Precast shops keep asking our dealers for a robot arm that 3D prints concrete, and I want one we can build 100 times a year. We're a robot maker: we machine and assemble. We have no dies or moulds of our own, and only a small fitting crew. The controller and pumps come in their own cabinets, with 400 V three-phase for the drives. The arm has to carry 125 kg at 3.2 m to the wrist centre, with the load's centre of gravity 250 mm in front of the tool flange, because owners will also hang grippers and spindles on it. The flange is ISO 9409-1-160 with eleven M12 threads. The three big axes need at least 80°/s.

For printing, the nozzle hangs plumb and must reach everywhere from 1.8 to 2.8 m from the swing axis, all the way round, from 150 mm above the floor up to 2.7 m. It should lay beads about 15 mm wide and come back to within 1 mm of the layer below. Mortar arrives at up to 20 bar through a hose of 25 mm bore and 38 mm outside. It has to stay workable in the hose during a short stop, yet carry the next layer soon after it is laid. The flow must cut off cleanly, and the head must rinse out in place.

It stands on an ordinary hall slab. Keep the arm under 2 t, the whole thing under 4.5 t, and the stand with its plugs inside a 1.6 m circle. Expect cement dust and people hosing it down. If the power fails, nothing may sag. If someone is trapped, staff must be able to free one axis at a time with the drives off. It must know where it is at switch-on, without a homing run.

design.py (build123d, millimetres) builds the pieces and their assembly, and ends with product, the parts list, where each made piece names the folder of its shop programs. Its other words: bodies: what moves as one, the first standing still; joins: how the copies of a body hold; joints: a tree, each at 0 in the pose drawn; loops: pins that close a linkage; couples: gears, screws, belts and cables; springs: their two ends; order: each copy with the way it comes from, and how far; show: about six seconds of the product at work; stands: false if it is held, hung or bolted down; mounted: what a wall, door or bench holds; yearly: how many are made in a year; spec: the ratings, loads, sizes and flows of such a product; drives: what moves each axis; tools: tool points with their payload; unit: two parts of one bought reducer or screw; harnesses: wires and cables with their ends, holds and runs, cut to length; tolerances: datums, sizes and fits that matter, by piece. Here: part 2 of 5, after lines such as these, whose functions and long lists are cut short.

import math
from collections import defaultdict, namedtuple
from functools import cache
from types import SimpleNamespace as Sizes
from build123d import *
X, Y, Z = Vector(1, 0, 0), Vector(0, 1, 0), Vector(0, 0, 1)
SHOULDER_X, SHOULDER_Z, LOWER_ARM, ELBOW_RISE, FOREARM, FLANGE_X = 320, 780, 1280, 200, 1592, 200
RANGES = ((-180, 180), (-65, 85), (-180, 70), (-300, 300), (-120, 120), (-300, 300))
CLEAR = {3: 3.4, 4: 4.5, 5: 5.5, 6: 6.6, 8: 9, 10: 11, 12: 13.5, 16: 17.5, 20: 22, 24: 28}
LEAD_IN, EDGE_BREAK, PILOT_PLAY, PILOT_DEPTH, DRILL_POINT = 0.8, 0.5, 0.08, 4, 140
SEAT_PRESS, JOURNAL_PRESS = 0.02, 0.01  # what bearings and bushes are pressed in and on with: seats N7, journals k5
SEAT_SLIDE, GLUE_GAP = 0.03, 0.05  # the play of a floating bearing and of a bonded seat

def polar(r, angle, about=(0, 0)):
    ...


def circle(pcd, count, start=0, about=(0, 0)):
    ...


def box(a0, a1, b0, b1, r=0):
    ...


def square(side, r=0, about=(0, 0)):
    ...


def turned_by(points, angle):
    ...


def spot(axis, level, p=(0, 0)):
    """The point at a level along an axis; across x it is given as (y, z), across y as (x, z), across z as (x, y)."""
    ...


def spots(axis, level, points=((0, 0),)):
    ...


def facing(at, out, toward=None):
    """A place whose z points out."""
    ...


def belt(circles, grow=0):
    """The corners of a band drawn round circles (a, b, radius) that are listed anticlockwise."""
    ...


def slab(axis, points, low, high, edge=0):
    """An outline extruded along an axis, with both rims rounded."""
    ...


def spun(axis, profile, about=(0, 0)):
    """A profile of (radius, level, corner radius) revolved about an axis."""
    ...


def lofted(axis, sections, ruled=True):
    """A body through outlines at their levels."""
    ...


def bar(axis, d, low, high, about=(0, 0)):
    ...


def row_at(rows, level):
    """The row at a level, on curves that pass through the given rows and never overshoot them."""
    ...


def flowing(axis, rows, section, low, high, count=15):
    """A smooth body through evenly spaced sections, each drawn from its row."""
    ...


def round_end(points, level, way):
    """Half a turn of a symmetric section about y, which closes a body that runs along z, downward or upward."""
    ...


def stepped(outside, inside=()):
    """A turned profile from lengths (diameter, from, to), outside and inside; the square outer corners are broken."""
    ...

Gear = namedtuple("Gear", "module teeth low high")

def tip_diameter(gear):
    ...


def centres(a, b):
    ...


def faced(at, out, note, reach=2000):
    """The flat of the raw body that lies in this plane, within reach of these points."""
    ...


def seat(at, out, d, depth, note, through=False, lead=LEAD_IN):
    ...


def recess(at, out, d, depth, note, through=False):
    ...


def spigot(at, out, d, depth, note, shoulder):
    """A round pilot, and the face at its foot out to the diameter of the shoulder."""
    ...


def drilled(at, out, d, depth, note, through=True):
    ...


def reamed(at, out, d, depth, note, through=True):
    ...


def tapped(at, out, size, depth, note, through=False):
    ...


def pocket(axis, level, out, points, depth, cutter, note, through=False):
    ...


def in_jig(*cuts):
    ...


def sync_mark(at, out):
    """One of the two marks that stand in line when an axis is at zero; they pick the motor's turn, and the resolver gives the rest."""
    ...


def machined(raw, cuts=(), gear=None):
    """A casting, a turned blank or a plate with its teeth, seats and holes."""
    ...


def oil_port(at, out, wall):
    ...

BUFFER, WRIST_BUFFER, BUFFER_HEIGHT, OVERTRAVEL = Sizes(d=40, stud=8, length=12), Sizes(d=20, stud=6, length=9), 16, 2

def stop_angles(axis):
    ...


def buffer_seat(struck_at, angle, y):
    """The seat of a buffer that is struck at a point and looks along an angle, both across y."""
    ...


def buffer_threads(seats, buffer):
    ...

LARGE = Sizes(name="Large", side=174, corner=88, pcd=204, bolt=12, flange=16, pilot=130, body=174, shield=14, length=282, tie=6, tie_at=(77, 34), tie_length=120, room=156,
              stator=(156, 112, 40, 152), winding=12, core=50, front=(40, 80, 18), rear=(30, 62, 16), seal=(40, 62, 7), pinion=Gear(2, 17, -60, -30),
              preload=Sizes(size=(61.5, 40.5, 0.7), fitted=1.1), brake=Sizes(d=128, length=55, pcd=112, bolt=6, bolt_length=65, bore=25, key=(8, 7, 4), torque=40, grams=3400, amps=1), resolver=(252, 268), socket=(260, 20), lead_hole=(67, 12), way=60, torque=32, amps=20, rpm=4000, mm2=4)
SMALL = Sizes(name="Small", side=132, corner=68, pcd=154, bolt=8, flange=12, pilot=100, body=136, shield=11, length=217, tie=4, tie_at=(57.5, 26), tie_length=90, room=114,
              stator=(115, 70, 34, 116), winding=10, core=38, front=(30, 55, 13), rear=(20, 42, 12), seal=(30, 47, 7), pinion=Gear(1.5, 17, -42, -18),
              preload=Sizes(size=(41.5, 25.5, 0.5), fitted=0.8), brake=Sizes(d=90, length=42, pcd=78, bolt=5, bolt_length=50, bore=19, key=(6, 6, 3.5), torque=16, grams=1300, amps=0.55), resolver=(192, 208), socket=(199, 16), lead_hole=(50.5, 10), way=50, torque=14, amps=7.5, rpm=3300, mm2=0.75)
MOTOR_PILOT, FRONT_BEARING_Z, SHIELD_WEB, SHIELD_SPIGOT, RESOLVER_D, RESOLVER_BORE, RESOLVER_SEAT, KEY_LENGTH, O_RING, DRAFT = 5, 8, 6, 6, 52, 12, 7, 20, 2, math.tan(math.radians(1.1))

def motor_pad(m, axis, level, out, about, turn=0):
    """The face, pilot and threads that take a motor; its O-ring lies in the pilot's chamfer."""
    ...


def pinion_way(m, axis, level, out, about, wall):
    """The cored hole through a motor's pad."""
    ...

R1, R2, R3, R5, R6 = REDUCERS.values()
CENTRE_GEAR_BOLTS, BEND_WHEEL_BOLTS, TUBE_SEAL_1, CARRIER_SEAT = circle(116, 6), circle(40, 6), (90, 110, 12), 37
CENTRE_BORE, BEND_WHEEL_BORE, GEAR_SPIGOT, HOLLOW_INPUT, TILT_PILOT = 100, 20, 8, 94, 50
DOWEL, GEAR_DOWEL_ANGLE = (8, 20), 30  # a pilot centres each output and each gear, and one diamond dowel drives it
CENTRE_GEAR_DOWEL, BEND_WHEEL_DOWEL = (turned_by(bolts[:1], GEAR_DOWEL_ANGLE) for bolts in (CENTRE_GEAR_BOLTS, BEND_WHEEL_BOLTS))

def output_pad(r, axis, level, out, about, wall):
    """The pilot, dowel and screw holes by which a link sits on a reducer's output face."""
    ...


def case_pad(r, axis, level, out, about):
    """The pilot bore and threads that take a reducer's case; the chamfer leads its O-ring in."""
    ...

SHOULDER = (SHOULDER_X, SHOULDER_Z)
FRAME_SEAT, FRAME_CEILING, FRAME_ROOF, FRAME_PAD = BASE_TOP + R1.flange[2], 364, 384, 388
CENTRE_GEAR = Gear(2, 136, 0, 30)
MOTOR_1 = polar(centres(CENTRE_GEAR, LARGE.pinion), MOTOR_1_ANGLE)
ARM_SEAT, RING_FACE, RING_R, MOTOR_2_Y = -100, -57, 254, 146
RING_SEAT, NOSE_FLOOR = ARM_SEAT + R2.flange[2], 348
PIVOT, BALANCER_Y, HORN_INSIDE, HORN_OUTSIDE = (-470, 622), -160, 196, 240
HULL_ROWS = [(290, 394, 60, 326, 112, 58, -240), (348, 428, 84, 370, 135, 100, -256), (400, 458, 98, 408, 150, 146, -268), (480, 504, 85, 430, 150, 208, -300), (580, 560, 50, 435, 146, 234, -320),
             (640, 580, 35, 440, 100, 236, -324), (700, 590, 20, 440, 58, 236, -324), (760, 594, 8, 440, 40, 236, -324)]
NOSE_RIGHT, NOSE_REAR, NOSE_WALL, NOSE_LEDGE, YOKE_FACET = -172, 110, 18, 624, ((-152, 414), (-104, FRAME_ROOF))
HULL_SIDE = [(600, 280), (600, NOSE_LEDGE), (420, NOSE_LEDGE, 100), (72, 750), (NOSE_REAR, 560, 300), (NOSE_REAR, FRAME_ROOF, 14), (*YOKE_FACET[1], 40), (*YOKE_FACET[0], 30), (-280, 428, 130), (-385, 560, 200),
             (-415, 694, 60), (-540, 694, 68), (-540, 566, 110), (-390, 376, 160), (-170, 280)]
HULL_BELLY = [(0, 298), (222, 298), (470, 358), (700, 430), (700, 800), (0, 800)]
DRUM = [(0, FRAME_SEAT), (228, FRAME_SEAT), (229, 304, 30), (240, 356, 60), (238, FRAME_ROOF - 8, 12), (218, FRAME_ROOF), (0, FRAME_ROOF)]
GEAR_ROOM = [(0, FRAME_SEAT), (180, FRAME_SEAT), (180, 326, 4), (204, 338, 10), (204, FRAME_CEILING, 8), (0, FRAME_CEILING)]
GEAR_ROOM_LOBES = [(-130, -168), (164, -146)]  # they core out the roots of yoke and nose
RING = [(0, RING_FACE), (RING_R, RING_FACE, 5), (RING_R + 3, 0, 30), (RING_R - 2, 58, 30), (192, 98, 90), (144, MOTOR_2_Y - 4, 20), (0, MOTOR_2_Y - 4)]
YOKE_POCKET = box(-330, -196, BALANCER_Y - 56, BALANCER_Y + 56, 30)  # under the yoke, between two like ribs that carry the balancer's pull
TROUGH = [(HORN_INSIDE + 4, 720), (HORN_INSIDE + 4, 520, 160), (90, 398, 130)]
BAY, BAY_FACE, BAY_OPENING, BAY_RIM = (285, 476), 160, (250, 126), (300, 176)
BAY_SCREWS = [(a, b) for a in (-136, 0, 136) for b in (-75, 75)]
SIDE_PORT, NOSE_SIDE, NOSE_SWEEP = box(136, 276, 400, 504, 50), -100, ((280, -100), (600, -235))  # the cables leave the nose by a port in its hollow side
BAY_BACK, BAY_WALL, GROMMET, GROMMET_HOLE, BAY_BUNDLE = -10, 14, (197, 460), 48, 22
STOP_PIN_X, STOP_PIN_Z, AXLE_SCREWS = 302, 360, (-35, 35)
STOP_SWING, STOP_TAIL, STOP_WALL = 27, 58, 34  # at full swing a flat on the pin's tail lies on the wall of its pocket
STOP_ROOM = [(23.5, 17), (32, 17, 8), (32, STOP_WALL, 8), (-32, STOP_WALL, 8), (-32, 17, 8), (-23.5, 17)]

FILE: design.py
EYE_R, EAR_R, ARM_HALF, HUB_R, TOP_R = 240, 44, 150, 186, 184
# The lower arm's rows: level, half width, inner face, crease, web, half width of the web, wall.
ARM_ROWS = [(-70, 179, -105, -232, -326, 134, 20), (0, HUB_R, -105, -232, -326, 136, 20), (70, 179, -105, -232, -326, 134, 20), (170, 161, -105, -232, -326, 128, 18), (310, ARM_HALF, -106, -232, -328, 124, 14),
            (440, ARM_HALF, -112, -242, -340, 124, 14), (590, ARM_HALF, -128, -261, -363, 124, 14), (880, ARM_HALF, -176, -304, -412, 124, 14), (1000, 153, -197, -323, -432, 124, 14),
            (1110, 164, -214, -343, -448, 124, 14), (1210, 179, -228, -364, -456, 124, 14), (LOWER_ARM, TOP_R, -236, -380, -459, 124, 14), (1350, 179, -242, -392, -460, 124, 14)]


def arm_at(z):
    return Sizes(**dict(zip(("half", "inner", "crease", "web"), (round(size, 1) for size in row_at(ARM_ROWS, z)[1:]))))


SHOULDER_MARK = (arm_at(186).half, 186)
EYE = polar(EYE_R, math.degrees(math.atan2(PIVOT[1] - SHOULDER_Z, PIVOT[0] - SHOULDER_X)))
HORN_HOLE, HORN_WAY = (-407, 657), spot("y", 0, polar(1, 12.6))
FACET_TOP, FACET_FOOT = spots("y", 0, YOKE_FACET)
YOKE_HOLES, FACET_WAY = [(FACET_TOP + FACET_FOOT) / 2 + Y * y for y in (-256, -238, -220)], (FACET_FOOT - FACET_TOP).cross(Y).normalized()
HORN_PAD, HORN_SCREWS, RING_SEAM, NOSE_SEAM = HORN_OUTSIDE - 1, [(-436, 546), (-392, 546)], (12, 18), (-27, -21)  # the seams are what fettling leaves of the mould's parting
CABLE_TUBE_SEAT, CABLE_TUBE_SCREWS, PIVOT_SCREWS = 92, circle(106, 3, 45), circle(76, 4, 45)
FRAME_POST, FRAME_CLAMPS, OIL_1, OIL_2 = (70, -165, 440), [(88, 184), (172, -128)], [(-20, -150)], circle(216, 2, 90, SHOULDER)


def about(points, middle):
    return [(a + middle[0], b + middle[1], *r) for a, b, *r in points]


def bay_outline(size, r, grow=0):
    return box(-size[0] / 2 - grow, size[0] / 2 + grow, -size[1] / 2 - grow, size[1] / 2 + grow, r)


CHEEK_PAD = 66  # the pads inside both forks that take the balancer are milled to size
HORN_CHEEKS = [faced(spots("y", BALANCER_Y + side * HORN_INSIDE, [PIVOT]), Y * -side, "pad inside the horn", CHEEK_PAD / 2) for side in (1, -1)]


def cheek_pads(cheeks):
    return [facing(cut.at[0], cut.out) * bar("z", CHEEK_PAD, -8, 0) for cut in cheeks]


def horn_cuts(side):
    level = BALANCER_Y + side * HORN_OUTSIDE
    return [faced(spots("y", level, [PIVOT]), Y * side, "pivot pad", 60), seat(spots("y", level, [PIVOT]), Y * side, 50, HORN_OUTSIDE - HORN_INSIDE, "pivot bore", through=True),
            tapped(spots("y", level, about(PIVOT_SCREWS, PIVOT)), Y * side, 8, 18, "pivot screws")]


# Leaning back, the lower arm strikes with its inner ear; leaning forward, with its front.
SHOULDER_BUFFERS = [buffer_seat(polar(EAR_R, -40, *about(turned_by([EYE], -stop_angles(2)[0]), SHOULDER)), 140, -116),
                    buffer_seat(*about(turned_by([(arm_at(222).half + 2, 222)], -stop_angles(2)[1]), SHOULDER), 180 - stop_angles(2)[1], -148)]
EAR_WAY = 72  # the nose's side is relieved from the rear buffer up into the hub's room, and lets the inner ear pass
FRAME_CUTS = [faced(spots("z", FRAME_SEAT), -Z, "seat of reducer 1"), *case_pad(R1, "z", FRAME_SEAT, -Z, (0, 0)),
              pocket("z", NOSE_FLOOR, -Z, about(STOP_ROOM + turned_by(STOP_ROOM, 180), (STOP_PIN_X, 0)), STOP_PIN_Z + STOP_TAIL + 3 - NOSE_FLOOR, 16, "room for the stop pin"),
              pocket("z", NOSE_FLOOR, -Z, box(STOP_PIN_X - 56, STOP_PIN_X + 56, -10.25, 10.25, 10.25), STOP_PIN_Z + 10 - NOSE_FLOOR, 20, "groove for its axle"),
              tapped(spots("z", STOP_PIN_Z + 10, [(STOP_PIN_X + x, 0) for x in AXLE_SCREWS]), -Z, 10, 18, "axle screws"),
              recess(spots("y", RING_FACE, [SHOULDER]), -Y, R2.flange[0] + 2, RING_SEAT - RING_FACE, "flange recess"), *case_pad(R2, "y", RING_SEAT, -Y, SHOULDER), *horn_cuts(-1),
              *motor_pad(LARGE, "y", MOTOR_2_Y, Y, SHOULDER), *horn_cuts(1), *oil_port(spots("y", MOTOR_2_Y - 4, OIL_2), Y, 32),
              faced(spots("y", BAY_FACE, [BAY]), Y, "rim of the board bay", 200), tapped(spots("y", BAY_FACE, about(BAY_SCREWS, BAY)), Y, 6, 14, "cover screws"),
              *motor_pad(LARGE, "z", FRAME_PAD, Z, MOTOR_1), *oil_port(spots("z", FRAME_ROOF, OIL_1), Z, FRAME_ROOF - FRAME_CEILING),
              recess(spots("z", FRAME_ROOF), Z, 120, 2, "cable tube spot face"), seat(spots("z", FRAME_ROOF - 2), Z, CABLE_TUBE_SEAT, FRAME_ROOF - 2 - FRAME_CEILING, "cable tube bore", through=True),
              tapped(spots("z", FRAME_ROOF - 2, CABLE_TUBE_SCREWS), Z, 5, 10, "cable tube screws"), tapped([Vector(FRAME_POST)], Z, 8, 16, "cable block"),
              *in_jig(tapped(spots("z", FRAME_ROOF, FRAME_CLAMPS), Z, 8, 12, "cable clamp"), tapped(YOKE_HOLES, FACET_WAY, 8, 12, "accessory holes"),
                      tapped([spot("y", BALANCER_Y + side * (HORN_INSIDE + HORN_OUTSIDE) / 2, HORN_HOLE) for side in (1, -1)], HORN_WAY, 10, 16, "lifting eyes"),
                      *[tapped(spots("y", BALANCER_Y + side * HORN_PAD, HORN_SCREWS), Y * side, 10, 20, "transport bracket") for side in (1, -1)]),
              *buffer_threads(SHOULDER_BUFFERS, BUFFER), sync_mark((-228.4, 0, FRAME_SEAT + 8), -X), sync_mark(spot("y", RING_FACE, *about([SHOULDER_MARK], SHOULDER)), -Y)]


def hull_plan(front, cheek, bevel, left, half, flank):
    return [(front, NOSE_RIGHT, 14), (front, cheek, 40), (bevel, left, 50), (140, left, 120), (-280, BALANCER_Y + half, 150), (-570, BALANCER_Y + half), (-570, BALANCER_Y - half), (-350, BALANCER_Y - half, 200), (30, flank, 900)]


def nose_plan(front, cheek, bevel, left, half, flank):
    wall, rear, ((x0, y0), (x1, y1)) = NOSE_WALL, NOSE_REAR + NOSE_WALL, NOSE_SWEEP
    right = max(NOSE_RIGHT, y0 + (front - wall - x0) * (y1 - y0) / (x1 - x0))
    return [(front - wall - 3, right + wall, 8), (front - wall - 3, cheek - 10, 22), (bevel - 10, left - wall, 32), (rear, left - wall, 14), (rear, y0 + wall, 14), (x0, y0 + wall, 100)]


def frame_hull():
    trough = [(BALANCER_Y + side * y, z, *r) for side in (1, -1) for y, z, *r in TROUGH[::side]]
    with BuildPart() as hull:
        add(flowing("z", HULL_ROWS, hull_plan, HULL_ROWS[0][0], HULL_ROWS[-1][0], 17))
        add(slab("y", HULL_SIDE, -420, 200), mode=Mode.INTERSECT)
        add(spun("z", HULL_BELLY), mode=Mode.INTERSECT)
        add(slab("x", trough, -600, -90), mode=Mode.SUBTRACT)
        add(slab("z", [(20, NOSE_SIDE), (*NOSE_SWEEP[0], 300), NOSE_SWEEP[1], (600, -420), (20, -420)], FRAME_ROOF, 800, 16), mode=Mode.SUBTRACT)  # the nose's side, where the cables hang
        add([bar("y", 2 * RING_R + 8, -420, RING_FACE + 1, SHOULDER), slab("y", box(40, 200, NOSE_LEDGE - 6, 800), -420, RING_FACE + 1)], mode=Mode.SUBTRACT)  # room for the lower arm's hub
        add(slab("z", box(STOP_PIN_X - 66, 640, -100, 100, 40), 240, NOSE_FLOOR, 10), mode=Mode.SUBTRACT)  # flat round the stop pin
        add(slab("z", square(LARGE.side + 50, 30, MOTOR_1), FRAME_ROOF, 500), mode=Mode.SUBTRACT)
        rear, front = SHOULDER_BUFFERS
        add([rear * slab("z", box(-30, 23, -24, 24), 0, EAR_WAY), front * slab("z", box(-70, 23, -40, 40), 0, 30)], mode=Mode.SUBTRACT)
        add([rear * lofted("z", [(-54, box(8, 28, -18, 18, 8)), (0, box(-21, 28, -22, 22, 8))]), front * lofted("z", [(-40, box(-18, 18, -10, 10, 8)), (0, box(-21, 21, -22, 22, 8))])])
        for side in (1, -1):
            low, high = sorted(BALANCER_Y + side * y for y in (HORN_INSIDE + 6, HORN_OUTSIDE))
            add(spun("y", [(0, low), (62, low, 3), (62, high, 3), (0, high)], PIVOT))
            low, high = sorted(BALANCER_Y + side * y for y in (HORN_INSIDE + 10, HORN_PAD))
            add([slab("y", box(-450, -378, 533, 559, 12), low, high), slab("y", box(-440, -346, 482, 500, 8), low, high)])  # pad and ledge for a transport bracket
        add(cheek_pads(HORN_CHEEKS))
        add(slab("z", box(-200, -70, -256, -170, 22), 308, 352, 6))  # step under the yoke
    return hull.part


def nose_room():
    """The nose is cored out round the ring, the drum, the board bay and the stop pin"""
    with BuildPart() as room:
        add(flowing("z", HULL_ROWS, nose_plan, NOSE_FLOOR + NOSE_WALL + 2, NOSE_LEDGE - 26, 11))
        add([spun("y", RING, SHOULDER), bar("y", 2 * (RING_R + NOSE_WALL + 2), -200, RING_FACE + NOSE_WALL, SHOULDER), bar("z", 448, 300, FRAME_ROOF)], mode=Mode.SUBTRACT)
        add(slab("y", about(bay_outline(BAY_OPENING, 20, BAY_WALL), BAY), BAY_BACK - BAY_WALL, BAY_FACE), mode=Mode.SUBTRACT)
        add(slab("z", box(STOP_PIN_X - 72, STOP_PIN_X + 66, -STOP_WALL - 22, STOP_WALL + 22, 14), NOSE_FLOOR, STOP_PIN_Z + 42), mode=Mode.SUBTRACT)
        add(SHOULDER_BUFFERS[0] * slab("z", box(0, 33, -32, 32), -10, 36), mode=Mode.SUBTRACT)  # the wall behind the rear buffer's relief
        add(slab("y", box(STOP_PIN_X + 40, 620, NOSE_FLOOR, NOSE_LEDGE), BAY_BACK - BAY_WALL, 30), mode=Mode.SUBTRACT)  # a rib that props the ring, and feeds it as it freezes
    return max(room.solids(), key=lambda solid: solid.volume)


@cache
def raw_frame():
    seam = [(row_at(HULL_ROWS, z)[1] + 1.5, z) for z in range(362, NOSE_LEDGE, 26)]
    with BuildPart() as frame:
        add(frame_hull())
        add([spun("z", DRUM), spun("y", RING, SHOULDER)])
        add(slab("y", [*seam, *[(x - 12, z) for x, z in seam[::-1]]], *NOSE_SEAM))
        add(lofted("z", [(318, square(LARGE.side - 50, 30, MOTOR_1)), (350, square(LARGE.side, 14, MOTOR_1)), (FRAME_PAD, square(LARGE.side, 14, MOTOR_1))]))
        add(slab("y", square(LARGE.side, 14, SHOULDER), MOTOR_2_Y - 28, MOTOR_2_Y))
        add(bar("y", 2 * RING_R + 9, *RING_SEAM, SHOULDER))
        add(lofted("y", [(70, about(bay_outline(BAY_RIM, 30, 10), BAY)), (BAY_FACE, about(bay_outline(BAY_RIM, 16), BAY))]))
        add(spun("z", [(0, FRAME_CEILING), (34, FRAME_CEILING), (34, FRAME_ROOF - 2), (21, FRAME_ROOF + 6, 14), (18, FRAME_POST[2]), (0, FRAME_POST[2])], FRAME_POST[:2]))
        add(slab("y", box(SHOULDER_X - 26, SHOULDER_X + 26, 1020, 1052, 6), -45, 45, 4))  # calibration pad
        add(slab("y", box(SHOULDER_X + 232, SHOULDER_X + 262, 716, 752, 6), -8, 36, 4))
        add([spun("z", GEAR_ROOM), *[slab("z", square(90, 40, p), 328, FRAME_CEILING - 2, 8) for p in GEAR_ROOM_LOBES]], mode=Mode.SUBTRACT)
        add(spun("y", [(0, RING_FACE), (176, RING_FACE), (176, 42, 4), (208, 48, 8), (168, 78, 60), (126, MOTOR_2_Y - 36, 6), (0, MOTOR_2_Y - 36)], SHOULDER), mode=Mode.SUBTRACT)  # oil room
        add(slab("y", about(bay_outline(BAY_OPENING, 14), BAY), BAY_BACK, BAY_FACE + 1), mode=Mode.SUBTRACT)  # board bay, walled all round
        add([nose_room(), bar("y", GROMMET_HOLE, BAY_BACK - BAY_WALL - 1, BAY_BACK + 1, GROMMET)], mode=Mode.SUBTRACT)
        add(slab("z", box(STOP_PIN_X - 42, STOP_PIN_X + 42, -STOP_WALL - 26, STOP_WALL + 26, 14), FRAME_ROOF, STOP_PIN_Z + STOP_TAIL + 16))  # boss over the stop pin
        add(slab("z", YOKE_POCKET, 280, 378, 10), mode=Mode.SUBTRACT)
        add(slab("x", box(-62, 0, 410, 498, 24), 60, 140), mode=Mode.SUBTRACT)  # core window
        add(slab("y", SIDE_PORT, NOSE_SIDE - 12, -62), mode=Mode.SUBTRACT)
        add(slab("x", box(-144, -92, 392, 474, 12), 426, 560), mode=Mode.SUBTRACT)  # window in the nose
        add([pinion_way(LARGE, "y", MOTOR_2_Y, Y, SHOULDER, 36), pinion_way(LARGE, "z", FRAME_PAD, Z, MOTOR_1, FRAME_PAD - FRAME_CEILING)], mode=Mode.SUBTRACT)
    return frame.part


def make_frame():
    return machined(raw_frame(), FRAME_CUTS)


CENTRE_GEAR_PROFILE = stepped([(tip_diameter(CENTRE_GEAR), 0, 30)], [(CENTRE_BORE, 0, 14), (230, 14, 30)])
CENTRE_GEAR_CUTS = [drilled(spots("z", 14, CENTRE_GEAR_BOLTS), Z, CLEAR[6], 14, "gear screws"), reamed(spots("z", 14, CENTRE_GEAR_DOWEL), Z, DOWEL[0], 14, "dowel")]
CABLE_TUBE_TRACK = (-190, -160)  # hardened and ground; a cone of 20 degrees leads the lip on, as DIN 3760 asks
CABLE_TUBE_PROFILE = stepped([(TUBE_SEAL_1[0] - 5, CABLE_TUBE_TRACK[0], CABLE_TUBE_TRACK[0]), (TUBE_SEAL_1[0], CABLE_TUBE_TRACK[0] + 7, CABLE_TUBE_TRACK[1]), (TUBE_SEAL_1[0] + 1, CABLE_TUBE_TRACK[1] + 2, -20),
                              (CABLE_TUBE_SEAT - PILOT_PLAY, -18, 0), (118, 0, 5)], [(80, CABLE_TUBE_TRACK[0], 1), (88, 5, 5)])
CABLE_TUBE_CUTS = [drilled(spots("z", 5, CABLE_TUBE_SCREWS), Z, CLEAR[5], 5, "flange screws")]
STOP_PIN_PROFILE = stepped([(46, -157, STOP_TAIL)])
STOP_FLAT = turned_by(box(STOP_WALL - 0.05, STOP_WALL + 20, 4, 60, 8), STOP_SWING)
STOP_PIN_CUTS = [*in_jig(reamed(spots("x", 23), X, 20, 46, "cross hole")),
                 *[pocket("x", 23 * half, X * half, [(side * y, z, r) for y, z, r in STOP_FLAT], 23.5, 16, "flat of the tail") for half in (1, -1) for side in (1, -1)]]
STOP_AXLE_PROFILE = stepped([(20 - 0.15, -45, 45)])
STOP_AXLE_CUTS = [recess(spots("x", 10, [(0, z) for z in AXLE_SCREWS]), X, 22, 6, "screw seats"), drilled(spots("x", 4, [(0, z) for z in AXLE_SCREWS]), X, CLEAR[10], 14, "screw holes")]


def make_centre_gear():
    return machined(spun("z", CENTRE_GEAR_PROFILE), CENTRE_GEAR_CUTS, CENTRE_GEAR)


def make_cable_tube():
    return machined(spun("z", CABLE_TUBE_PROFILE), CABLE_TUBE_CUTS)


def make_stop_pin():
    return machined(spun("z", STOP_PIN_PROFILE), STOP_PIN_CUTS)


def make_stop_axle():
    return machined(spun("z", STOP_AXLE_PROFILE), STOP_AXLE_CUTS)


# ---------------------------------------------------------------- lower arm: origin on axis 2, z toward axis 3
ELBOW = (0, LOWER_ARM)
HUB_OUTSIDE, HUB_FLOOR, HUB_HOLE, TOP_OUTSIDE, TOP_FLOOR, TOP_HOLE, ELBOW_SEAT = -218, -134, 190, -366, -346, 110, -315
# The arm is one hollow casting, and the lines run inside it. Its web is scooped away over both hubs, so that they come out and the screws go in.
HUB_SCOOP, HUB_SCOOP_LEAN, TOP_NOTCH = [(HUB_OUTSIDE, -260), (HUB_OUTSIDE, 112, 80), (-400, 214), (-400, -260)], 8, 132
TOP_SCOOP = [(TOP_OUTSIDE, 1500), (-500, 1500), (-500, 1170), (TOP_OUTSIDE, 1310, 110)]
REDUCER_ROOM = [(0, ELBOW_SEAT - 4), (151, ELBOW_SEAT - 4), (153, -295, 3), (181, -292, 8), (187, -258, 6), (210, -254, 8), (212, -150), (0, -150)]
TOP_RELIEF = [(-296, 1500), (-296, 1216, 30), (-240, 1160), (-200, 1160), (-200, 1500)]  # the flanks end below the rim of the reducer
REDUCER_WALL = [(0, TOP_FLOOR - 2), (160, TOP_FLOOR - 2, 40), (226, -268, 40), (227, -150), (0, -150)]
EYE_PIN, EARS, EAR_GAP = 35, ((-212, -188), (-132, -109)), 52
EAR_CHEEKS = [faced(spots("y", BALANCER_Y + side * EAR_GAP / 2, [EYE]), Y * -side, "pad inside the ear", CHEEK_PAD / 2) for side in (1, -1)]
STOP_LUG = Sizes(r=207, half=20, y=-238, angle=90 + sum(RANGES[2]) / 2)  # on the elbow housing's ring; at mid range it points away from the lower arm
ELBOW_BUFFERS = [buffer_seat(*about(turned_by([(STOP_LUG.r, side * STOP_LUG.half)], STOP_LUG.angle - end), ELBOW), STOP_LUG.angle - end - 90 * side, STOP_LUG.y) for end, side in zip(stop_angles(3), (1, -1))]
EYE_SCREWS = circle(52, 3, 60)
DAMPER, DAMPER_PAD, ARM_HOLES = (-272, 782), ARM_HALF + 2, [(-200, 470), (-214, 560)]
ARM_WINDOW, ARM_WINDOWS = (150, 76), (360, 960)  # in the inner wall: they hold the core, and the cable blocks go in through them
ARM_CLAMPS = [(11, z) for z in ARM_WINDOWS]
ARM_PADS = [round(arm_at(z).web) + 26 for z in ARM_WINDOWS]
ARM_EARTH = (40, 450)
ARM_EARTH_PAD = round(arm_at(ARM_EARTH[1]).inner) + 5
WEB_SLOTS, WEB_SLOT_SPAN, WEB_SCREWS = (-44, 56), (1020, 1125), [(-88, 1042), (78, 1048)]  # for straps; two screws keep the threads of a bracket clean
WEB_PAD = 2


def on_web(x, z):
    """A place on top of a pad on the web."""
    low, y, high = (arm_at(z + step).web for step in (-10, 0, 10))
    return facing((x, y, z), Vector(0, -20, high - low).normalized()) * Pos(0, 0, WEB_PAD)


WEB_PADS = [on_web(*p) for p in WEB_SCREWS]
LOWER_ARM_CUTS = [*output_pad(R2, "y", ARM_SEAT, Y, (0, 0), ARM_SEAT - HUB_FLOOR), *output_pad(R3, "y", ELBOW_SEAT, Y, ELBOW, ELBOW_SEAT - TOP_FLOOR),
                  recess(spots("y", HUB_FLOOR - 2), -Y, 304, 2, "seat of the shoulder screws"), recess(spots("y", TOP_FLOOR - 2, [ELBOW]), -Y, 236, 2, "seat of the elbow screws"),
                  faced(spots("y", EARS[0][0], [EYE]), -Y, "ear", 40), seat(spots("y", EARS[0][0], [EYE]), -Y, EYE_PIN, EARS[1][1] - EARS[0][0], "eye pin bore", through=True),
                  tapped(spots("y", EARS[0][0], about(EYE_SCREWS, EYE)), -Y, 6, 13, "eye pin screws"),
                  faced(spots("y", ARM_EARTH_PAD, [ARM_EARTH]), Y, "earth pad", 15), tapped(spots("y", ARM_EARTH_PAD, [ARM_EARTH]), Y, 6, 14, "earth screw"),
                  *in_jig(*[tapped(spots("y", level, [p]), Y, 8, 15, "cable block") for p, level in zip(ARM_CLAMPS, ARM_PADS)],
                          *[tapped([at.position], Plane(at).z_dir, 8, 17, "screws in the web", through=True) for at in WEB_PADS],
                          tapped(spots("x", DAMPER_PAD, [DAMPER]), X, 6, 17, "damper screw", through=True), tapped(spots("x", ARM_HALF + 0.3, ARM_HOLES), X, 6, 15, "accessory holes", through=True)),
                  *buffer_threads(ELBOW_BUFFERS, BUFFER), sync_mark(spot("y", -128, SHOULDER_MARK) + X * 0.4, X), sync_mark((0, ELBOW_SEAT - 14, LOWER_ARM + TOP_R), Z)]


def arm_body(hollow):
    """The skin of the arm, or the room inside it, with both ends rounded about their axes."""
    def section(half, inner, crease, web, web_half, wall):
        wall *= hollow
        side = [(web_half - 0.8 * wall, web + wall, 12), (half - wall, crease, 60), (half - wall, inner - wall, 14)]
        return side + [(-x, *rest) for x, *rest in side[::-1]]
    with BuildPart() as body:
        add(flowing("z", ARM_ROWS, section, 0, LOWER_ARM, 27))
        add([round_end(section(*row_at(ARM_ROWS, level)[1:]), level, way) for level, way in ((0, -1), (LOWER_ARM, 1))])
    return body.part


@cache
def raw_lower_arm():
    with BuildPart() as room:
        add(arm_body(True))
        add([spun("y", REDUCER_WALL, ELBOW), spun("y", [(0, HUB_FLOOR - 2), (176, HUB_FLOOR - 2, 30), (250, -108), (0, -108)])], mode=Mode.SUBTRACT)
        add([bar("y", 36, level - 26 + 6, level, p) for p, level in zip(ARM_CLAMPS, ARM_PADS)], mode=Mode.SUBTRACT)
        add(bar("y", 22, ARM_EARTH_PAD - 26, ARM_EARTH_PAD, ARM_EARTH), mode=Mode.SUBTRACT)
    with BuildPart() as arm:
        add(arm_body(False))
        add([spun("y", REDUCER_ROOM, ELBOW), slab("x", TOP_RELIEF, -300, 300)], mode=Mode.SUBTRACT)
        add([at * slab("z", box(-22, 60, -24, 24), 0, 60) for at in ELBOW_BUFFERS], mode=Mode.SUBTRACT)
        add([at * slab("z", box(-26, 20, -21, 21, 8), -30, 0) for at in ELBOW_BUFFERS])
        add([bar("y", R2.out + 20, ARM_SEAT - 10, ARM_SEAT + PILOT_DEPTH), bar("y", R3.out + 24, ELBOW_SEAT - 10, ELBOW_SEAT + PILOT_DEPTH, ELBOW)])
        add([slab("y", belt([(*EYE, EAR_R), (-90, -18, 88)]), low, high, 3) for low, high in ((EARS[0][0] + 3, EARS[0][1]), EARS[1])])
        add([bar("y", 74, EARS[0][0], EARS[0][0] + 6, EYE), *cheek_pads(EAR_CHEEKS)])
        add([bar("y", 22, ARM_EARTH_PAD - 14, ARM_EARTH_PAD, ARM_EARTH), slab("x", square(60, 10, DAMPER), ARM_HALF - 10, DAMPER_PAD)])
        add([at * bar("z", 24, -8, 0) for at in WEB_PADS])
        add([bar("y", 34, arm_at(z).inner - 8, arm_at(z).inner + 7, (x, z)) for x in (-75, 75) for z in (520, 680)])  # equipment pads
        add(room.part, mode=Mode.SUBTRACT)
        add([slab("x", HUB_SCOOP, -300, 300).rotate(Axis.Y, HUB_SCOOP_LEAN), slab("x", TOP_SCOOP, -300, 300), bar("y", 2 * TOP_NOTCH, -500, TOP_OUTSIDE - 20, ELBOW)], mode=Mode.SUBTRACT)
        add([bar("y", HUB_HOLE, -200, 0), bar("y", TOP_HOLE, -400, -300, ELBOW)], mode=Mode.SUBTRACT)
        add([slab("y", box(-ARM_WINDOW[0] / 2, ARM_WINDOW[0] / 2, z - ARM_WINDOW[1] / 2, z + ARM_WINDOW[1] / 2, 26), arm_at(z).inner - 40, -50) for z in ARM_WINDOWS], mode=Mode.SUBTRACT)
        add([slab("y", box(x - 6, x + 6, *WEB_SLOT_SPAN, 6), -480, -400) for x in WEB_SLOTS], mode=Mode.SUBTRACT)
    return arm.part


def make_lower_arm():
    return machined(raw_lower_arm(), LOWER_ARM_CUTS)


def make_hub_cap():
    return spun("z", stepped([(HUB_HOLE + 0.8, -14, 0), (236, 0, 3)], [(HUB_HOLE - 4, -14, 0), (0, 0, 3)]))


def make_damper():
    with BuildPart() as damper:
        add(lofted("z", [(0, square(56, 8)), (20, square(48, 8))]))
        add([bar("z", CLEAR[6], 0, 20), bar("z", 14, 8, 20)], mode=Mode.SUBTRACT)
    return damper.part


# ---------------------------------------------------------------- balancer: origin between its pivots, z along the rod, y along the pivots
BUSH_FLANGE, CAN_FLOAT = (53, 2), 0.5  # the can floats between the horns on its bushes' flanges, and so lines up with the eye
CAN_R, CAN_BORE, CAN_REAR, CAN_FRONT, CAN_SEAT, CAN_NOSE, CAN_GUIDE, TRUNNION = 166, 152, -156, 392, 368, 436, 346, HORN_INSIDE - BUSH_FLANGE[1] - CAN_FLOAT
CAN_SCREWS, ROD_D, ROD_SCREWS, ROD_THREAD = circle(356, 8, 22.5), 60, circle(36, 4, 45), (30, 2)
ROD_BUSH, PIVOT_BUSH, EYE_BEARING = (60, 65, 40), (40, 44, 24), (35, 72, 23)
ROD_END, ROD_LENGTH, EYE_NECK, EYE_WIDTH = 14, 611, 92, 44
ROD_THREAD_SPAN = (ROD_LENGTH + 5, ROD_LENGTH + 37)
CAN_BOSSES, CAN_BOSS_FACE, LIFTING_BOSS = circle(222, 2), CAN_FRONT + 7, (CAN_R + 18, 0, 170)
# The springs give 20 kN upright, 505 long, and 43 kN at full lean, 251 long, at 790 MPa. Their least lengths under cyclic load (DIN 2096) are 248, 242 and 240,
# and the most slender is 4.6 diameters long, so none buckles. They are wound in turn right and left, 8 apart, and steps at both ends keep them so.
SPRINGS = {"Outer": Sizes(wire=26, outer=292, coils=5.75, free=745, hand="right"), "Middle": Sizes(wire=21, outer=224, coils=7.25, free=700, hand="left"),
           "Inner": Sizes(wire=16, outer=166, coils=9.75, free=685, hand="right")}
SPRING_STEP, PISTON_RIM, PISTON_SINK = 8, 14, 11
CAN_STEPS = [(round(0.512 * s.outer, 1), CAN_SEAT + (k + rise) * SPRING_STEP, 1) for k, s in enumerate(SPRINGS.values()) for rise in (-1, 0)]  # a coil grows 2% as it closes
CAN_CUTS = [faced(spots("z", CAN_REAR), -Z, "rear flange"), tapped(spots("z", CAN_REAR, CAN_SCREWS), -Z, 10, 30, "end plate screws", through=True),
            faced(spots("z", CAN_NOSE), Z, "nose"), seat(spots("z", CAN_NOSE), Z, ROD_BUSH[1] - SEAT_PRESS, CAN_NOSE - CAN_GUIDE, "bush bore", through=True),
            *[cut for side in (1, -1) for cut in (faced(spots("y", side * TRUNNION), Y * side, "trunnion", 60), seat(spots("y", side * TRUNNION), Y * side, PIVOT_BUSH[1] - SEAT_PRESS, PIVOT_BUSH[2] + 1, "pivot bush seat"))],
            *in_jig(tapped(spots("z", CAN_BOSS_FACE, CAN_BOSSES), Z, 12, 18, "holes for the press tool"), tapped([Vector(LIFTING_BOSS)], X, 12, 20, "lifting eye"))]

@cache
def raw_balancer_housing():
    with BuildPart() as can:
        add(spun("z", [(0, CAN_REAR + 5), (CAN_R, CAN_REAR + 5), (CAN_R, CAN_FRONT - 8, 16), (132, CAN_FRONT - 6, 3), (128, CAN_FRONT, 3), (96, CAN_FRONT + 2, 3), (92, CAN_FRONT + 8, 3), (58, CAN_FRONT + 10, 6), (54, CAN_NOSE), (0, CAN_NOSE)]))
        add(slab("z", [(*p, 60) for p in circle(400, 8, 22.5)], CAN_REAR, CAN_REAR + 30))
        add(spun("y", [(0, -TRUNNION), (48, -TRUNNION), (62, -140), (62, 140), (48, TRUNNION), (0, TRUNNION)]))
        add(spun("x", [(0, 150), (24, 150), (18, LIFTING_BOSS[0], 4), (0, LIFTING_BOSS[0])], LIFTING_BOSS[1:]))
        add([bar("z", 22, CAN_FRONT - 10, CAN_BOSS_FACE, p) for p in CAN_BOSSES])
        add(spun("z", [(0, CAN_REAR), (CAN_BORE, CAN_REAR), (CAN_BORE, CAN_SEAT - 3 * SPRING_STEP), *CAN_STEPS, (52, CAN_STEPS[-1][1], 4), (48, CAN_GUIDE), (0, CAN_GUIDE)]), mode=Mode.SUBTRACT)
    return can.part


def make_balancer_housing():
    return machined(raw_balancer_housing(), CAN_CUTS)


END_PLATE = 12


def make_end_plate():
    with BuildPart() as plate:
        add(slab("z", [(*p, 58) for p in circle(394, 8, 22.5)], 0, END_PLATE))
        add([bar("z", 12, 0, END_PLATE, p) for p in CAN_SCREWS + [(0, 0)]], mode=Mode.SUBTRACT)  # the middle hole lets it breathe
    return plate.part


PISTON_TOP = len(SPRINGS) * SPRING_STEP
PISTON_PROFILE = stepped([(297, -PISTON_RIM, 0), *[(s.outer - 2 * s.wire - 2, k * SPRING_STEP, (k + 1) * SPRING_STEP) for k, s in enumerate(SPRINGS.values())]], [(0, -PISTON_RIM, ROD_END), (ROD_D, ROD_END, PISTON_TOP)])
PISTON_CUTS = [drilled(spots("z", -PISTON_RIM, ROD_SCREWS), -Z, CLEAR[10], PISTON_RIM + ROD_END, "rod screws"), recess(spots("z", -PISTON_RIM, ROD_SCREWS), -Z, 17.5, PISTON_SINK, "counterbores"),
               drilled(spots("z", -PISTON_RIM, circle(90, 2)), -Z, 9, PISTON_RIM + PISTON_TOP, "air holes")]
ROD_PROFILE = stepped([(ROD_D - 0.06, ROD_END, ROD_LENGTH), (27, ROD_LENGTH, ROD_LENGTH + 5), (ROD_THREAD[0], *ROD_THREAD_SPAN)])
ROD_CUTS = [tapped(spots("z", ROD_END, ROD_SCREWS), -Z, 10, 22, "piston screws")]
EYE_OUTLINE = [(-EYE_NECK, -30), (-48, -30, 12), (-24, -48, 48), (48, -48, 48), (48, 48, 48), (-24, 48, 48), (-48, 30, 12), (-EYE_NECK, 30)]
EYE_CUTS = [seat(spots("z", EYE_WIDTH / 2), Z, EYE_BEARING[1] - SEAT_PRESS, (EYE_WIDTH + EYE_BEARING[2]) / 2, "bearing seat"), recess(spots("z", -EYE_BEARING[2] / 2), Z, 64, (EYE_WIDTH - EYE_BEARING[2]) / 2, "shoulder", through=True),
            faced(spots("x", -EYE_NECK), -X, "neck"), tapped(spots("x", -EYE_NECK), -X, ROD_THREAD, 40, "rod thread")]
EYE_SPACER = (EAR_GAP - EYE_BEARING[2]) / 2 - 0.1
EYE_SPACER_PROFILE = stepped([(44, 0, 2), (62, 2, EYE_SPACER)], [(EYE_PIN + 0.2, 0, EYE_SPACER)])
EYE_PIN_PROFILE = stepped([(EYE_PIN + JOURNAL_PRESS, EARS[0][0] - EARS[1][1] + 1, 0), (68, 0, 6)])
EYE_PIN_CUTS = [drilled(spots("z", 6, EYE_SCREWS), Z, CLEAR[6], 6, "flange screws")]
PIVOT_PIN_PROFILE = stepped([(PIVOT_BUSH[0] - 0.05, -70, -44), (50 - 0.03, -44, 0), (100, 0, 6)])
PIVOT_PIN_CUTS = [drilled(spots("z", 6, PIVOT_SCREWS), Z, CLEAR[8], 6, "flange screws")]


def make_piston():
    return machined(spun("z", PISTON_PROFILE), PISTON_CUTS)


def make_balancer_rod():
    return machined(spun("z", ROD_PROFILE), ROD_CUTS)


def raw_rod_eye():
    return slab("z", EYE_OUTLINE, -EYE_WIDTH / 2, EYE_WIDTH / 2)


def make_rod_eye():
    return machined(raw_rod_eye(), EYE_CUTS)


def make_eye_spacer():
    return spun("z", EYE_SPACER_PROFILE)


def make_eye_pin():
    return machined(spun("z", EYE_PIN_PROFILE), EYE_PIN_CUTS)


def make_pivot_pin():
    return machined(spun("z", PIVOT_PIN_PROFILE), PIVOT_PIN_CUTS)


def make_pivot_bush():
    bore, outside, length = PIVOT_BUSH
    return spun("z", stepped([(BUSH_FLANGE[0], -BUSH_FLANGE[1], 0), (outside, 0, length)], [(bore, -BUSH_FLANGE[1], length)]))


def make_spring(s):
    return spun("z", box(s.outer / 2 - s.wire, s.outer / 2, 0, SPRING_FITTED))


# ---------------------------------------------------------------- elbow housing: origin on axis 3, x along the forearm
ROLL = (0, ELBOW_RISE)
ROLL_WHEEL, LAY_PINION, LAY_WHEEL = Gear(2.5, 117, 0, 36), Gear(2.5, 17, -300, -260), Gear(1.5, 136, 0, 22)
LAY_ANGLE, MOTOR_4_ANGLE, MOTOR_4_CLOCK = 15, -55, 15  # the motor is turned so that its flange passes 5 clear of the boss round the layshaft's bearing
LAY = polar(centres(ROLL_WHEEL, LAY_PINION), LAY_ANGLE, ROLL)
MOTOR_4 = polar(centres(LAY_WHEEL, SMALL.pinion), MOTOR_4_ANGLE, LAY)
CASE = [(*ROLL, 156), (*MOTOR_4, 76), (*LAY, 110)]  # the gear room's wall
CASE_FACE, CASE_FLOOR, MOTOR_4_X, CASE_BACK, COVER_FLANGE, BARREL_NOSE, BARREL_R, BARREL_NECK, MOTOR_3_Y = -290, -220, -205, -332, 12, 165, 126, 136, -146
CASE_SCREWS = [polar(167, a, ROLL) for a in (95, 137, 180, 223, 265)] + [polar(87, a, MOTOR_4) for a in (-80, 5)] + [polar(121, 65, LAY)]
CASE_DOWELS = [polar(167, 200, ROLL), polar(121, 45, LAY)]  # they line the layshaft's two seats up
FRONT_BEARING, REAR_BEARING, LAY_BEARING, TUBE_SEAL, SLEEVE_SEAL = (150, 210, 28), (100, 150, 24), (25, 52, 15), (180, 215, 15), (50, 72, 8)
FRONT_BEARING_X, REAR_BEARING_X, LAY_BEARINGS_X, ROLL_WHEEL_X, LAY_WHEEL_X = 120, -215, (-215, -322), -298, -246
ELBOW_RING = ELBOW_SEAT + R3.flange[2]
RAIL_Y, RAIL_Z, RAIL, RAIL_WALL, RAIL_SPAN, POSTS, POST_PAD = -80, 425, 45, 3, (-168, 1405), (-50, 112), 334
# The body flows from the reducer's ring into the barrel and hoods the front of motor 3. Its rows: level, then x, z and radius of its belly, its chin, and its front and rear shoulders.
ELBOW_ROWS = [(-240, 0, 0, 172, 36, -14, 140, 30, 50, 120, -30, 50, 120), (-212, -2, 0, 177, 86, -36, 89, 44, 74, 96, -46, 74, 95), (-176, -6, 0, 170, 150, -64, 53, 72, 142, 68, -94, 138, 74),
              (-140, -10, 6, 144, 124, -40, 48, 86, 204, 52, -132, 198, 60), (-100, -10, 34, 122, 106, -4, 44, 92, 244, 46, -154, 240, 50), (-50, -10, 84, 110, 100, 36, 42, 94, 258, 44, -160, 256, 46),
              (14, -10, 150, 100, 98, 104, 40, 94, 258, 42, -160, 256, 44)]
MOTOR_3_ROOM = box(-210, 114, -200, 96, 12)
ELBOW_CLAMPS, OIL_3, OIL_3_Y = [(128, 50)], [(0, -122), (-120, -14)], MOTOR_3_Y - 2  # drain; filling and level
# The layshaft runs in two NJ 205 E, their ribs facing: C0 27 kN and C 28.5 kN, against 10.5 kN at peak and 3.9 kN at rated torque (73,000 hours).
LAY_RELIEF = (45, 2)
ELBOW_CUTS = [faced(spots("x", CASE_FACE), -X, "gear case rim"), seat(spots("x", CASE_FLOOR, [ROLL]), -X, REAR_BEARING[1] - SEAT_PRESS, REAR_BEARING_X + REAR_BEARING[2] - CASE_FLOOR, "rear bearing seat"),
              seat(spots("x", CASE_FLOOR, [LAY]), -X, LAY_BEARING[1] - SEAT_PRESS, LAY_BEARINGS_X[0] + LAY_BEARING[2] - CASE_FLOOR, "layshaft bearing seat"),
              recess(spots("x", LAY_BEARINGS_X[0] + LAY_BEARING[2], [LAY]), -X, *LAY_RELIEF, "inner ring relief"), tapped(spots("x", CASE_FACE, CASE_SCREWS), -X, 8, 16, "cover screws"),
              reamed(spots("x", CASE_FACE, CASE_DOWELS), -X, 8, 14, "cover dowels", through=False),
              faced(spots("x", BARREL_NOSE, [ROLL]), X, "nose", 130), seat(spots("x", BARREL_NOSE, [ROLL]), X, TUBE_SEAL[1], TUBE_SEAL[2], "seal seat"),
              seat(spots("x", BARREL_NOSE - TUBE_SEAL[2], [ROLL]), X, FRONT_BEARING[1] - SEAT_PRESS, BARREL_NOSE - TUBE_SEAL[2] - FRONT_BEARING_X, "front bearing seat"),
              *motor_pad(SMALL, "x", MOTOR_4_X, X, MOTOR_4, MOTOR_4_CLOCK),
              faced(spots("y", ELBOW_RING), -Y, "seat of reducer 3", 200), *case_pad(R3, "y", ELBOW_RING, -Y, (0, 0)),
              *motor_pad(LARGE, "y", MOTOR_3_Y, Y, (0, 0)), *oil_port(spots("y", OIL_3_Y, OIL_3), Y, 46),
              faced(spots("z", POST_PAD), Z, "rail pads"), tapped(spots("z", POST_PAD, [(x, RAIL_Y) for x in POSTS]), Z, 12, 25, "rail screws"), tapped(spots("z", POST_PAD, ELBOW_CLAMPS), Z, 8, 12, "cable clamps"),
              sync_mark((0, ELBOW_RING + 8, 180.5), Z), sync_mark((BARREL_NOSE - 7, 0, ELBOW_RISE + 120.5), Z)]


@cache
def raw_elbow_housing():
    with BuildPart() as barrel:
        add(spun("x", [(0, -215), (BARREL_R + 16, -215), (BARREL_R, -180, 40), (BARREL_R, 95, 20), (BARREL_R + 6, 108, 10), (BARREL_R + 6, 148, 6), (121, 151, 2), (120, BARREL_NOSE), (0, BARREL_NOSE)], ROLL))
        add(slab("y", [(-125, 40), (125, 40), (96, 96, 6), (-96, 96, 6)], -150, 150), mode=Mode.SUBTRACT)  # flat over motor 3
    with BuildPart() as housing:
        add(barrel.part)
        add(spun("y", [(0, ELBOW_RING), (180, ELBOW_RING), (181, -232), (0, -232)]))
        add(flowing("y", ELBOW_ROWS, lambda *row: belt([row[k:k + 3] for k in range(0, 12, 3)]), ELBOW_ROWS[0][0], ELBOW_ROWS[-1][0], 17))
        add(slab("x", belt(CASE, 14), CASE_FACE + 6, MOTOR_4_X - 3, 10))
        add(slab("x", belt(CASE, 23), CASE_FACE, CASE_FACE + 24))
        add([slab("x", about(turned_by(square(SMALL.side, 20), MOTOR_4_CLOCK), MOTOR_4), CASE_FLOOR, MOTOR_4_X), spun("x", [(0, -215), (38, -215), (34, -186, 6), (0, -186)], LAY)])
        add([lofted("z", [(250, box(x - 40, x + 34, RAIL_Y - 32, left + 14, 30)), (POST_PAD, box(x - 26, x + 28, RAIL_Y - 25, left, 24))]) for x, left in zip(POSTS, (10, 76))])
        add([lofted("y", [(-150, square(70, 12, (x, 150))), (-192, square(44, 8, (x, 150)))]) for x in (-50, 50)])  # equipment pads
        add(slab("y", turned_by(box(165, STOP_LUG.r + BUFFER.d / 2, -STOP_LUG.half, STOP_LUG.half, 8), STOP_LUG.angle), ELBOW_RING + 2, ELBOW_RING + 38, 4))
        add(slab("y", MOTOR_3_ROOM, MOTOR_3_Y - 3, 30), mode=Mode.SUBTRACT)
        add([slab("y", square(LARGE.side - 2, 14), MOTOR_3_Y - 4, MOTOR_3_Y), *[bar("y", 36, -170, OIL_3_Y, p) for p in OIL_3]])
        add(slab("x", belt(CASE), CASE_FACE - 20, CASE_FLOOR, 2), mode=Mode.SUBTRACT)  # gear room
        add(spun("x", [(0, -230), (BARREL_NECK / 2, -230), (BARREL_NECK / 2, -175, 4), (88, -165, 10), (88, 100, 6), (97, 112, 4), (97, 170), (0, 170)], ROLL), mode=Mode.SUBTRACT)
        add(spun("y", [(0, ELBOW_RING), (135, ELBOW_RING), (135, -186, 4), (80, -184), (70, MOTOR_3_Y - 36), (0, MOTOR_3_Y - 36)]), mode=Mode.SUBTRACT)  # oil room
        add(lofted("z", [(112, box(-140, 116, -170, -50, 22)), (165, box(-150, 112, -164, -46, 24)), (225, box(-160, 96, -118, -46, 24))]), mode=Mode.SUBTRACT)  # cored shoulder
        add([pinion_way(LARGE, "y", MOTOR_3_Y, Y, (0, 0), 36), pinion_way(SMALL, "x", MOTOR_4_X, X, MOTOR_4, MOTOR_4_X - CASE_FLOOR)], mode=Mode.SUBTRACT)
    return housing.part


def make_elbow_housing():
    return machined(raw_elbow_housing(), ELBOW_CUTS)


COVER_CLAMP, COVER_PLUGS = (100, 200), circle(200, 2, 90, ROLL)
GEAR_COVER_CUTS = [faced(spots("x", CASE_FACE), X, "rim"), seat(spots("x", LAY_BEARINGS_X[1] + LAY_BEARING[2], [LAY]), X, LAY_BEARING[1] - SEAT_PRESS, LAY_BEARING[2], "layshaft bearing seat"),
                   recess(spots("x", LAY_BEARINGS_X[1], [LAY]), X, *LAY_RELIEF, "inner ring relief"),
                   drilled(spots("x", CASE_FACE, CASE_SCREWS), X, CLEAR[8], COVER_FLANGE, "cover screws"),
                   reamed(spots("x", CASE_FACE, CASE_DOWELS), X, 8, COVER_FLANGE, "dowels"),
                   seat(spots("x", CASE_BACK, [ROLL]), -X, SLEEVE_SEAL[1], SLEEVE_SEAL[2], "seal seat"), recess(spots("x", CASE_BACK + SLEEVE_SEAL[2], [ROLL]), -X, 56, 10, "sleeve way", through=True),
                   *oil_port(spots("x", CASE_BACK, COVER_PLUGS), -X, 10), tapped(spots("x", CASE_BACK, [COVER_CLAMP]), -X, 8, 12, "cable clamp")]


@cache
def raw_gear_cover():
    with BuildPart() as cover:
        add(lofted("x", [(CASE_FACE, belt(CASE, 23)), (CASE_FACE - COVER_FLANGE, belt(CASE, 22))]))
        add(lofted("x", [(CASE_FACE - 6, belt(CASE, 4)), (CASE_BACK + 14, belt(CASE, 1)), (CASE_BACK + 4, belt(CASE, -6)), (CASE_BACK, belt(CASE, -18))]))
        add(lofted("x", [(CASE_FACE, belt(CASE, -1)), (CASE_FACE - 13, belt(CASE, -4)), (CASE_BACK + 10, belt(CASE, -16))]), mode=Mode.SUBTRACT)
        add([spun("x", [(0, CASE_BACK + 5), (r + 3, CASE_BACK + 5), (r, top), (0, top)], p) for p, r, top in ((LAY, 36, LAY_BEARINGS_X[1] + LAY_BEARING[2]), (ROLL, 46, CASE_BACK + 18), (COVER_CLAMP, 12, CASE_BACK + 22))])
    return cover.part


def make_gear_cover():
    return machined(raw_gear_cover(), GEAR_COVER_CUTS)


TUBE_END, TUBE_FLANGE, WRIST_FLANGE, TUBE_R, FLANGE_R = -222, 620, 1070, 95, 119
WHEEL_HOLES, WHEEL_DOWEL, FLANGE_SCREWS, FLANGE_PILOT, FLANGE_GRIP, FLANGE_NECK = circle(78, 12), (10, 30), circle(214, 12, 15), 150, 26, 96
WHEEL_DOWELS, WHEEL_SCREWS = WHEEL_HOLES[::4], [p for k, p in enumerate(WHEEL_HOLES) if k % 4]
WHEEL_PILOT, LAY_JOURNAL, LAY_PRESS = REAR_BEARING[0] + 0.05, LAY_BEARING[0] + 0.025, 0.03  # the roller bearings' journals are n5
SHIM = (100.2, 120, 1)
WHEEL_HUB = REAR_BEARING_X - ROLL_WHEEL_X - SHIM[2]
ROLL_WHEEL_PROFILE = stepped([(tip_diameter(ROLL_WHEEL), 0, 36), (116, 36, WHEEL_HUB)], [(250, 0, 14), (SLEEVE_SEAL[0], 14, TUBE_END - ROLL_WHEEL_X), (WHEEL_PILOT, TUBE_END - ROLL_WHEEL_X, WHEEL_HUB)])
ROLL_WHEEL_CUTS = [drilled(spots("z", 14, WHEEL_SCREWS), -Z, CLEAR[10], TUBE_END - ROLL_WHEEL_X - 14, "tube screws"),
                   reamed(spots("z", TUBE_END - ROLL_WHEEL_X, WHEEL_DOWELS), Z, WHEEL_DOWEL[0] + 0.05, WHEEL_DOWEL[1] / 2 + 1, "dowels", through=False)]  # ground to a sliding fit, so that all three go in
CABLE_SLEEVE_TRACK = (0, 24)  # hardened and ground, behind a cone of 20 degrees
CABLE_SLEEVE_PROFILE = stepped([(SLEEVE_SEAL[0] - 3.8, 0, 0), (SLEEVE_SEAL[0] - GLUE_GAP, 5, 96)], [(44, 0, 0), (42, 2, 96)])
LAY_SEAT, LAY_KEY = 30, box(-4, 4, LAY_WHEEL_X + 1, LAY_WHEEL_X + 1 + KEY_LENGTH, 4)
LAY_FLOAT = 0.4  # the shaft's end float between the ribs of its two bearings
LAY_SHOULDER = LAY_BEARINGS_X[1] + LAY_BEARING[2] + LAY_FLOAT
LAYSHAFT_PROFILE = stepped([(LAY_JOURNAL, -322, LAY_SHOULDER), (31, LAY_SHOULDER, -300), (tip_diameter(LAY_PINION), -300, -260), (36, -260, LAY_WHEEL_X), (LAY_SEAT + LAY_PRESS, LAY_WHEEL_X, -215), (LAY_JOURNAL, -215, -200)])
LAYSHAFT_CUTS = [pocket("x", LAY_SEAT / 2 + 0.1, X, LAY_KEY, 4.1, 6, "DIN 6885 keyway")]
LAY_WHEEL_PROFILE, LAY_KEYWAY = stepped([(tip_diameter(LAY_WHEEL), 0, 22)], [(LAY_SEAT, 0, 22)]), (8, 18.3)


def make_roll_wheel():
    return machined(spun("z", ROLL_WHEEL_PROFILE), ROLL_WHEEL_CUTS, ROLL_WHEEL)


def make_cable_sleeve():
    return spun("z", CABLE_SLEEVE_PROFILE)


def make_layshaft():
    return machined(spun("z", LAYSHAFT_PROFILE), LAYSHAFT_CUTS, LAY_PINION)


def make_lay_wheel():
    with BuildPart() as wheel:
        add(machined(spun("z", LAY_WHEEL_PROFILE), gear=LAY_WHEEL))
        add(slab("z", box(0, LAY_KEYWAY[1], -LAY_KEYWAY[0] / 2, LAY_KEYWAY[0] / 2), LAY_WHEEL.low, LAY_WHEEL.high), mode=Mode.SUBTRACT)
    return wheel.part


# ---------------------------------------------------------------- forearm: origin on axis 4 above axis 3
# The tube's seal runs on a hardened and ground ring that is shrunk on; its cone enters the seal from the back of the lip
SEAL_RING, SEAL_RING_BORE, SEAL_RING_PRESS, TUBE_SHOULDER = 21, 166, 0.09, 170
SEAL_RING_PROFILE = stepped([(TUBE_SEAL[0] - 2.2, 0, 0), (TUBE_SEAL[0], 3, SEAL_RING)], [(SEAL_RING_BORE, 0, SEAL_RING)])
TUBE_JOURNALS = [(REAR_BEARING[0] + JOURNAL_PRESS, TUBE_END, -186), (108, -186, -150), (136, -60, 112), (FRONT_BEARING[0] + JOURNAL_PRESS, 116, FRONT_BEARING_X + FRONT_BEARING[2]),
                 (SEAL_RING_BORE + SEAL_RING_PRESS, FRONT_BEARING_X + FRONT_BEARING[2], TUBE_SHOULDER)]
TUBE_BORE = [(30, TUBE_END), (30, -204), (24, -204), (24, -176, 20), (52, -50, 40), (52, 90, 40), (61, 116, 30), (61, 160, 30), (79, 200, 30), (79, 560, 20), (66, 590, 10), (66, TUBE_FLANGE)]
TUBE_WINDOWS = [(250, 410), (440, 530)]


def flange_socket(level):
    return [faced(spots("x", level), X, "front flange"), seat(spots("x", level), X, FLANGE_PILOT, PILOT_DEPTH + 1, "pilot"), *in_jig(drilled(spots("x", level, FLANGE_SCREWS), X, CLEAR[12], FLANGE_GRIP, "flange screws"))]


def flange_back(level, neck, stock):
    """The profile from a neck out over a front flange, whose back is turned as the seat of the screws' heads."""
    back = level - FLANGE_GRIP - stock
    return [(neck, level - FLANGE_GRIP - 16), (FLANGE_NECK, level - FLANGE_GRIP - 6), (FLANGE_NECK, back), (FLANGE_R, back), (FLANGE_R, level)]


def flange_spigot(level):
    return [faced(spots("x", level - PILOT_DEPTH), -X, "pilot face"), spigot(spots("x", level - PILOT_DEPTH), -X, FLANGE_PILOT - PILOT_PLAY, PILOT_DEPTH, "pilot and rear flange", 2 * FLANGE_R + 6),
            tapped(spots("x", level, FLANGE_SCREWS), -X, 12, 23, "flange screws")]


TUBE_CUTS = [*flange_socket(TUBE_FLANGE), tapped(spots("x", TUBE_END, WHEEL_SCREWS), -X, 10, 22, "wheel screws"),
             reamed(spots("x", TUBE_END, WHEEL_DOWELS), -X, WHEEL_DOWEL[0], WHEEL_DOWEL[1] / 2, "wheel dowels", through=False), sync_mark((180, 0, TUBE_R), Z)]


def make_seal_ring():
    return spun("z", SEAL_RING_PROFILE)


def tube_outside(stock=0):
    journals = [(r + stock * bool(r), x - stock) for r, x in stepped(TUBE_JOURNALS) if x < TUBE_SHOULDER - 1]
    return spun("x", [journals[-1], *journals[:-1], (TUBE_JOURNALS[-1][0] / 2 + stock, TUBE_SHOULDER - stock), (TUBE_R, TUBE_SHOULDER - stock), *flange_back(TUBE_FLANGE, TUBE_R - 1, stock), (0, TUBE_FLANGE)])


@cache
def raw_tube(stock=0):
    with BuildPart() as tube:
        add(tube_outside(stock))
        add(spun("x", [(0, TUBE_END - 10), (TUBE_BORE[0][0], TUBE_END - 10), *TUBE_BORE[1:], (0, TUBE_FLANGE)]), mode=Mode.SUBTRACT)
        add([slab("y", box(x0, x1, -30, 30, 12), -110, -60) for x0, x1 in TUBE_WINDOWS], mode=Mode.SUBTRACT)
    return tube.part


def make_forearm_tube():
    return machined(raw_tube(), TUBE_CUTS)


EXTENDER_R, EXTENDER_RIB = 90, 112
EXTENDER_CUTS = [*flange_spigot(TUBE_FLANGE), *flange_socket(WRIST_FLANGE)]


@cache
def raw_extender(stock=0):
    a, b, middle = TUBE_FLANGE + FLANGE_GRIP, WRIST_FLANGE - FLANGE_GRIP, (TUBE_FLANGE + WRIST_FLANGE) / 2
    with BuildPart() as extender:
        add(spun("x", [(64, TUBE_FLANGE - PILOT_DEPTH), (FLANGE_R, TUBE_FLANGE - PILOT_DEPTH), (FLANGE_R, a + 12, 10), (EXTENDER_R, a + 22, 18), *flange_back(WRIST_FLANGE, EXTENDER_R, stock),
                       (64, WRIST_FLANGE), (64, b, 10), (76, b - 30, 20), (76, middle + 6, 4), (EXTENDER_RIB / 2, middle + 6), (EXTENDER_RIB / 2, middle - 6), (76, middle - 6, 4), (76, a + 30, 20), (64, a, 10)]))
        add(slab("y", box(a - 4, b - 20, -30, 30), -EXTENDER_R - 1.5, -79))  # flat band down the cable side
    return extender.part


def make_extender():
    return machined(raw_extender(), EXTENDER_CUTS)


# ---------------------------------------------------------------- wrist: origin where axes 4, 5 and 6 meet
WRIST_REAR, CHEEK, FORK, FORK_ROOT = WRIST_FLANGE - FOREARM, 134, (-112, 92), -178
WRIST_ROWS = [(-490, 112, 112, 110), (-440, 116, 113, 104), (-380, 128, 117, 78), (-300, 131, 121, 52), (-200, 131, 120, 40), (-90, 128, 104, 30)]  # level, half width, half height, corner
CHEEK_HALF = [(-388, 58, 50), (-305, 100, 160), (-150, 113, 600), (66, 113, 130), (152, 40, 76)]
BEND_GEAR = Gear(1.5, 110, 0, 22)
IDLER = (-centres(BEND_GEAR, BEND_GEAR), 0)
MOTOR_5 = (IDLER[0] - centres(BEND_GEAR, SMALL.pinion), 0)
TILT_SEAT, MOTOR_5_Y, TILT_LUG, IDLER_BEARING, PIVOT_BEARING = 88, 119, (-109, -95), (25, 52, 20.6), (60, 78, 10)
COVER_SCREWS, SLEEVE_SCREWS = [(122, 0), (-84, 96), (-84, -96), (-262, 86), (-262, -86), (-370, 0)], circle(80, 4, 45)
WRIST_CLAMP, WRIST_TIE, SLEEVE_SEAT, WRIST_HOLES = (-140, 56), -492, 64, [(-279, -32), (-279, -86)]
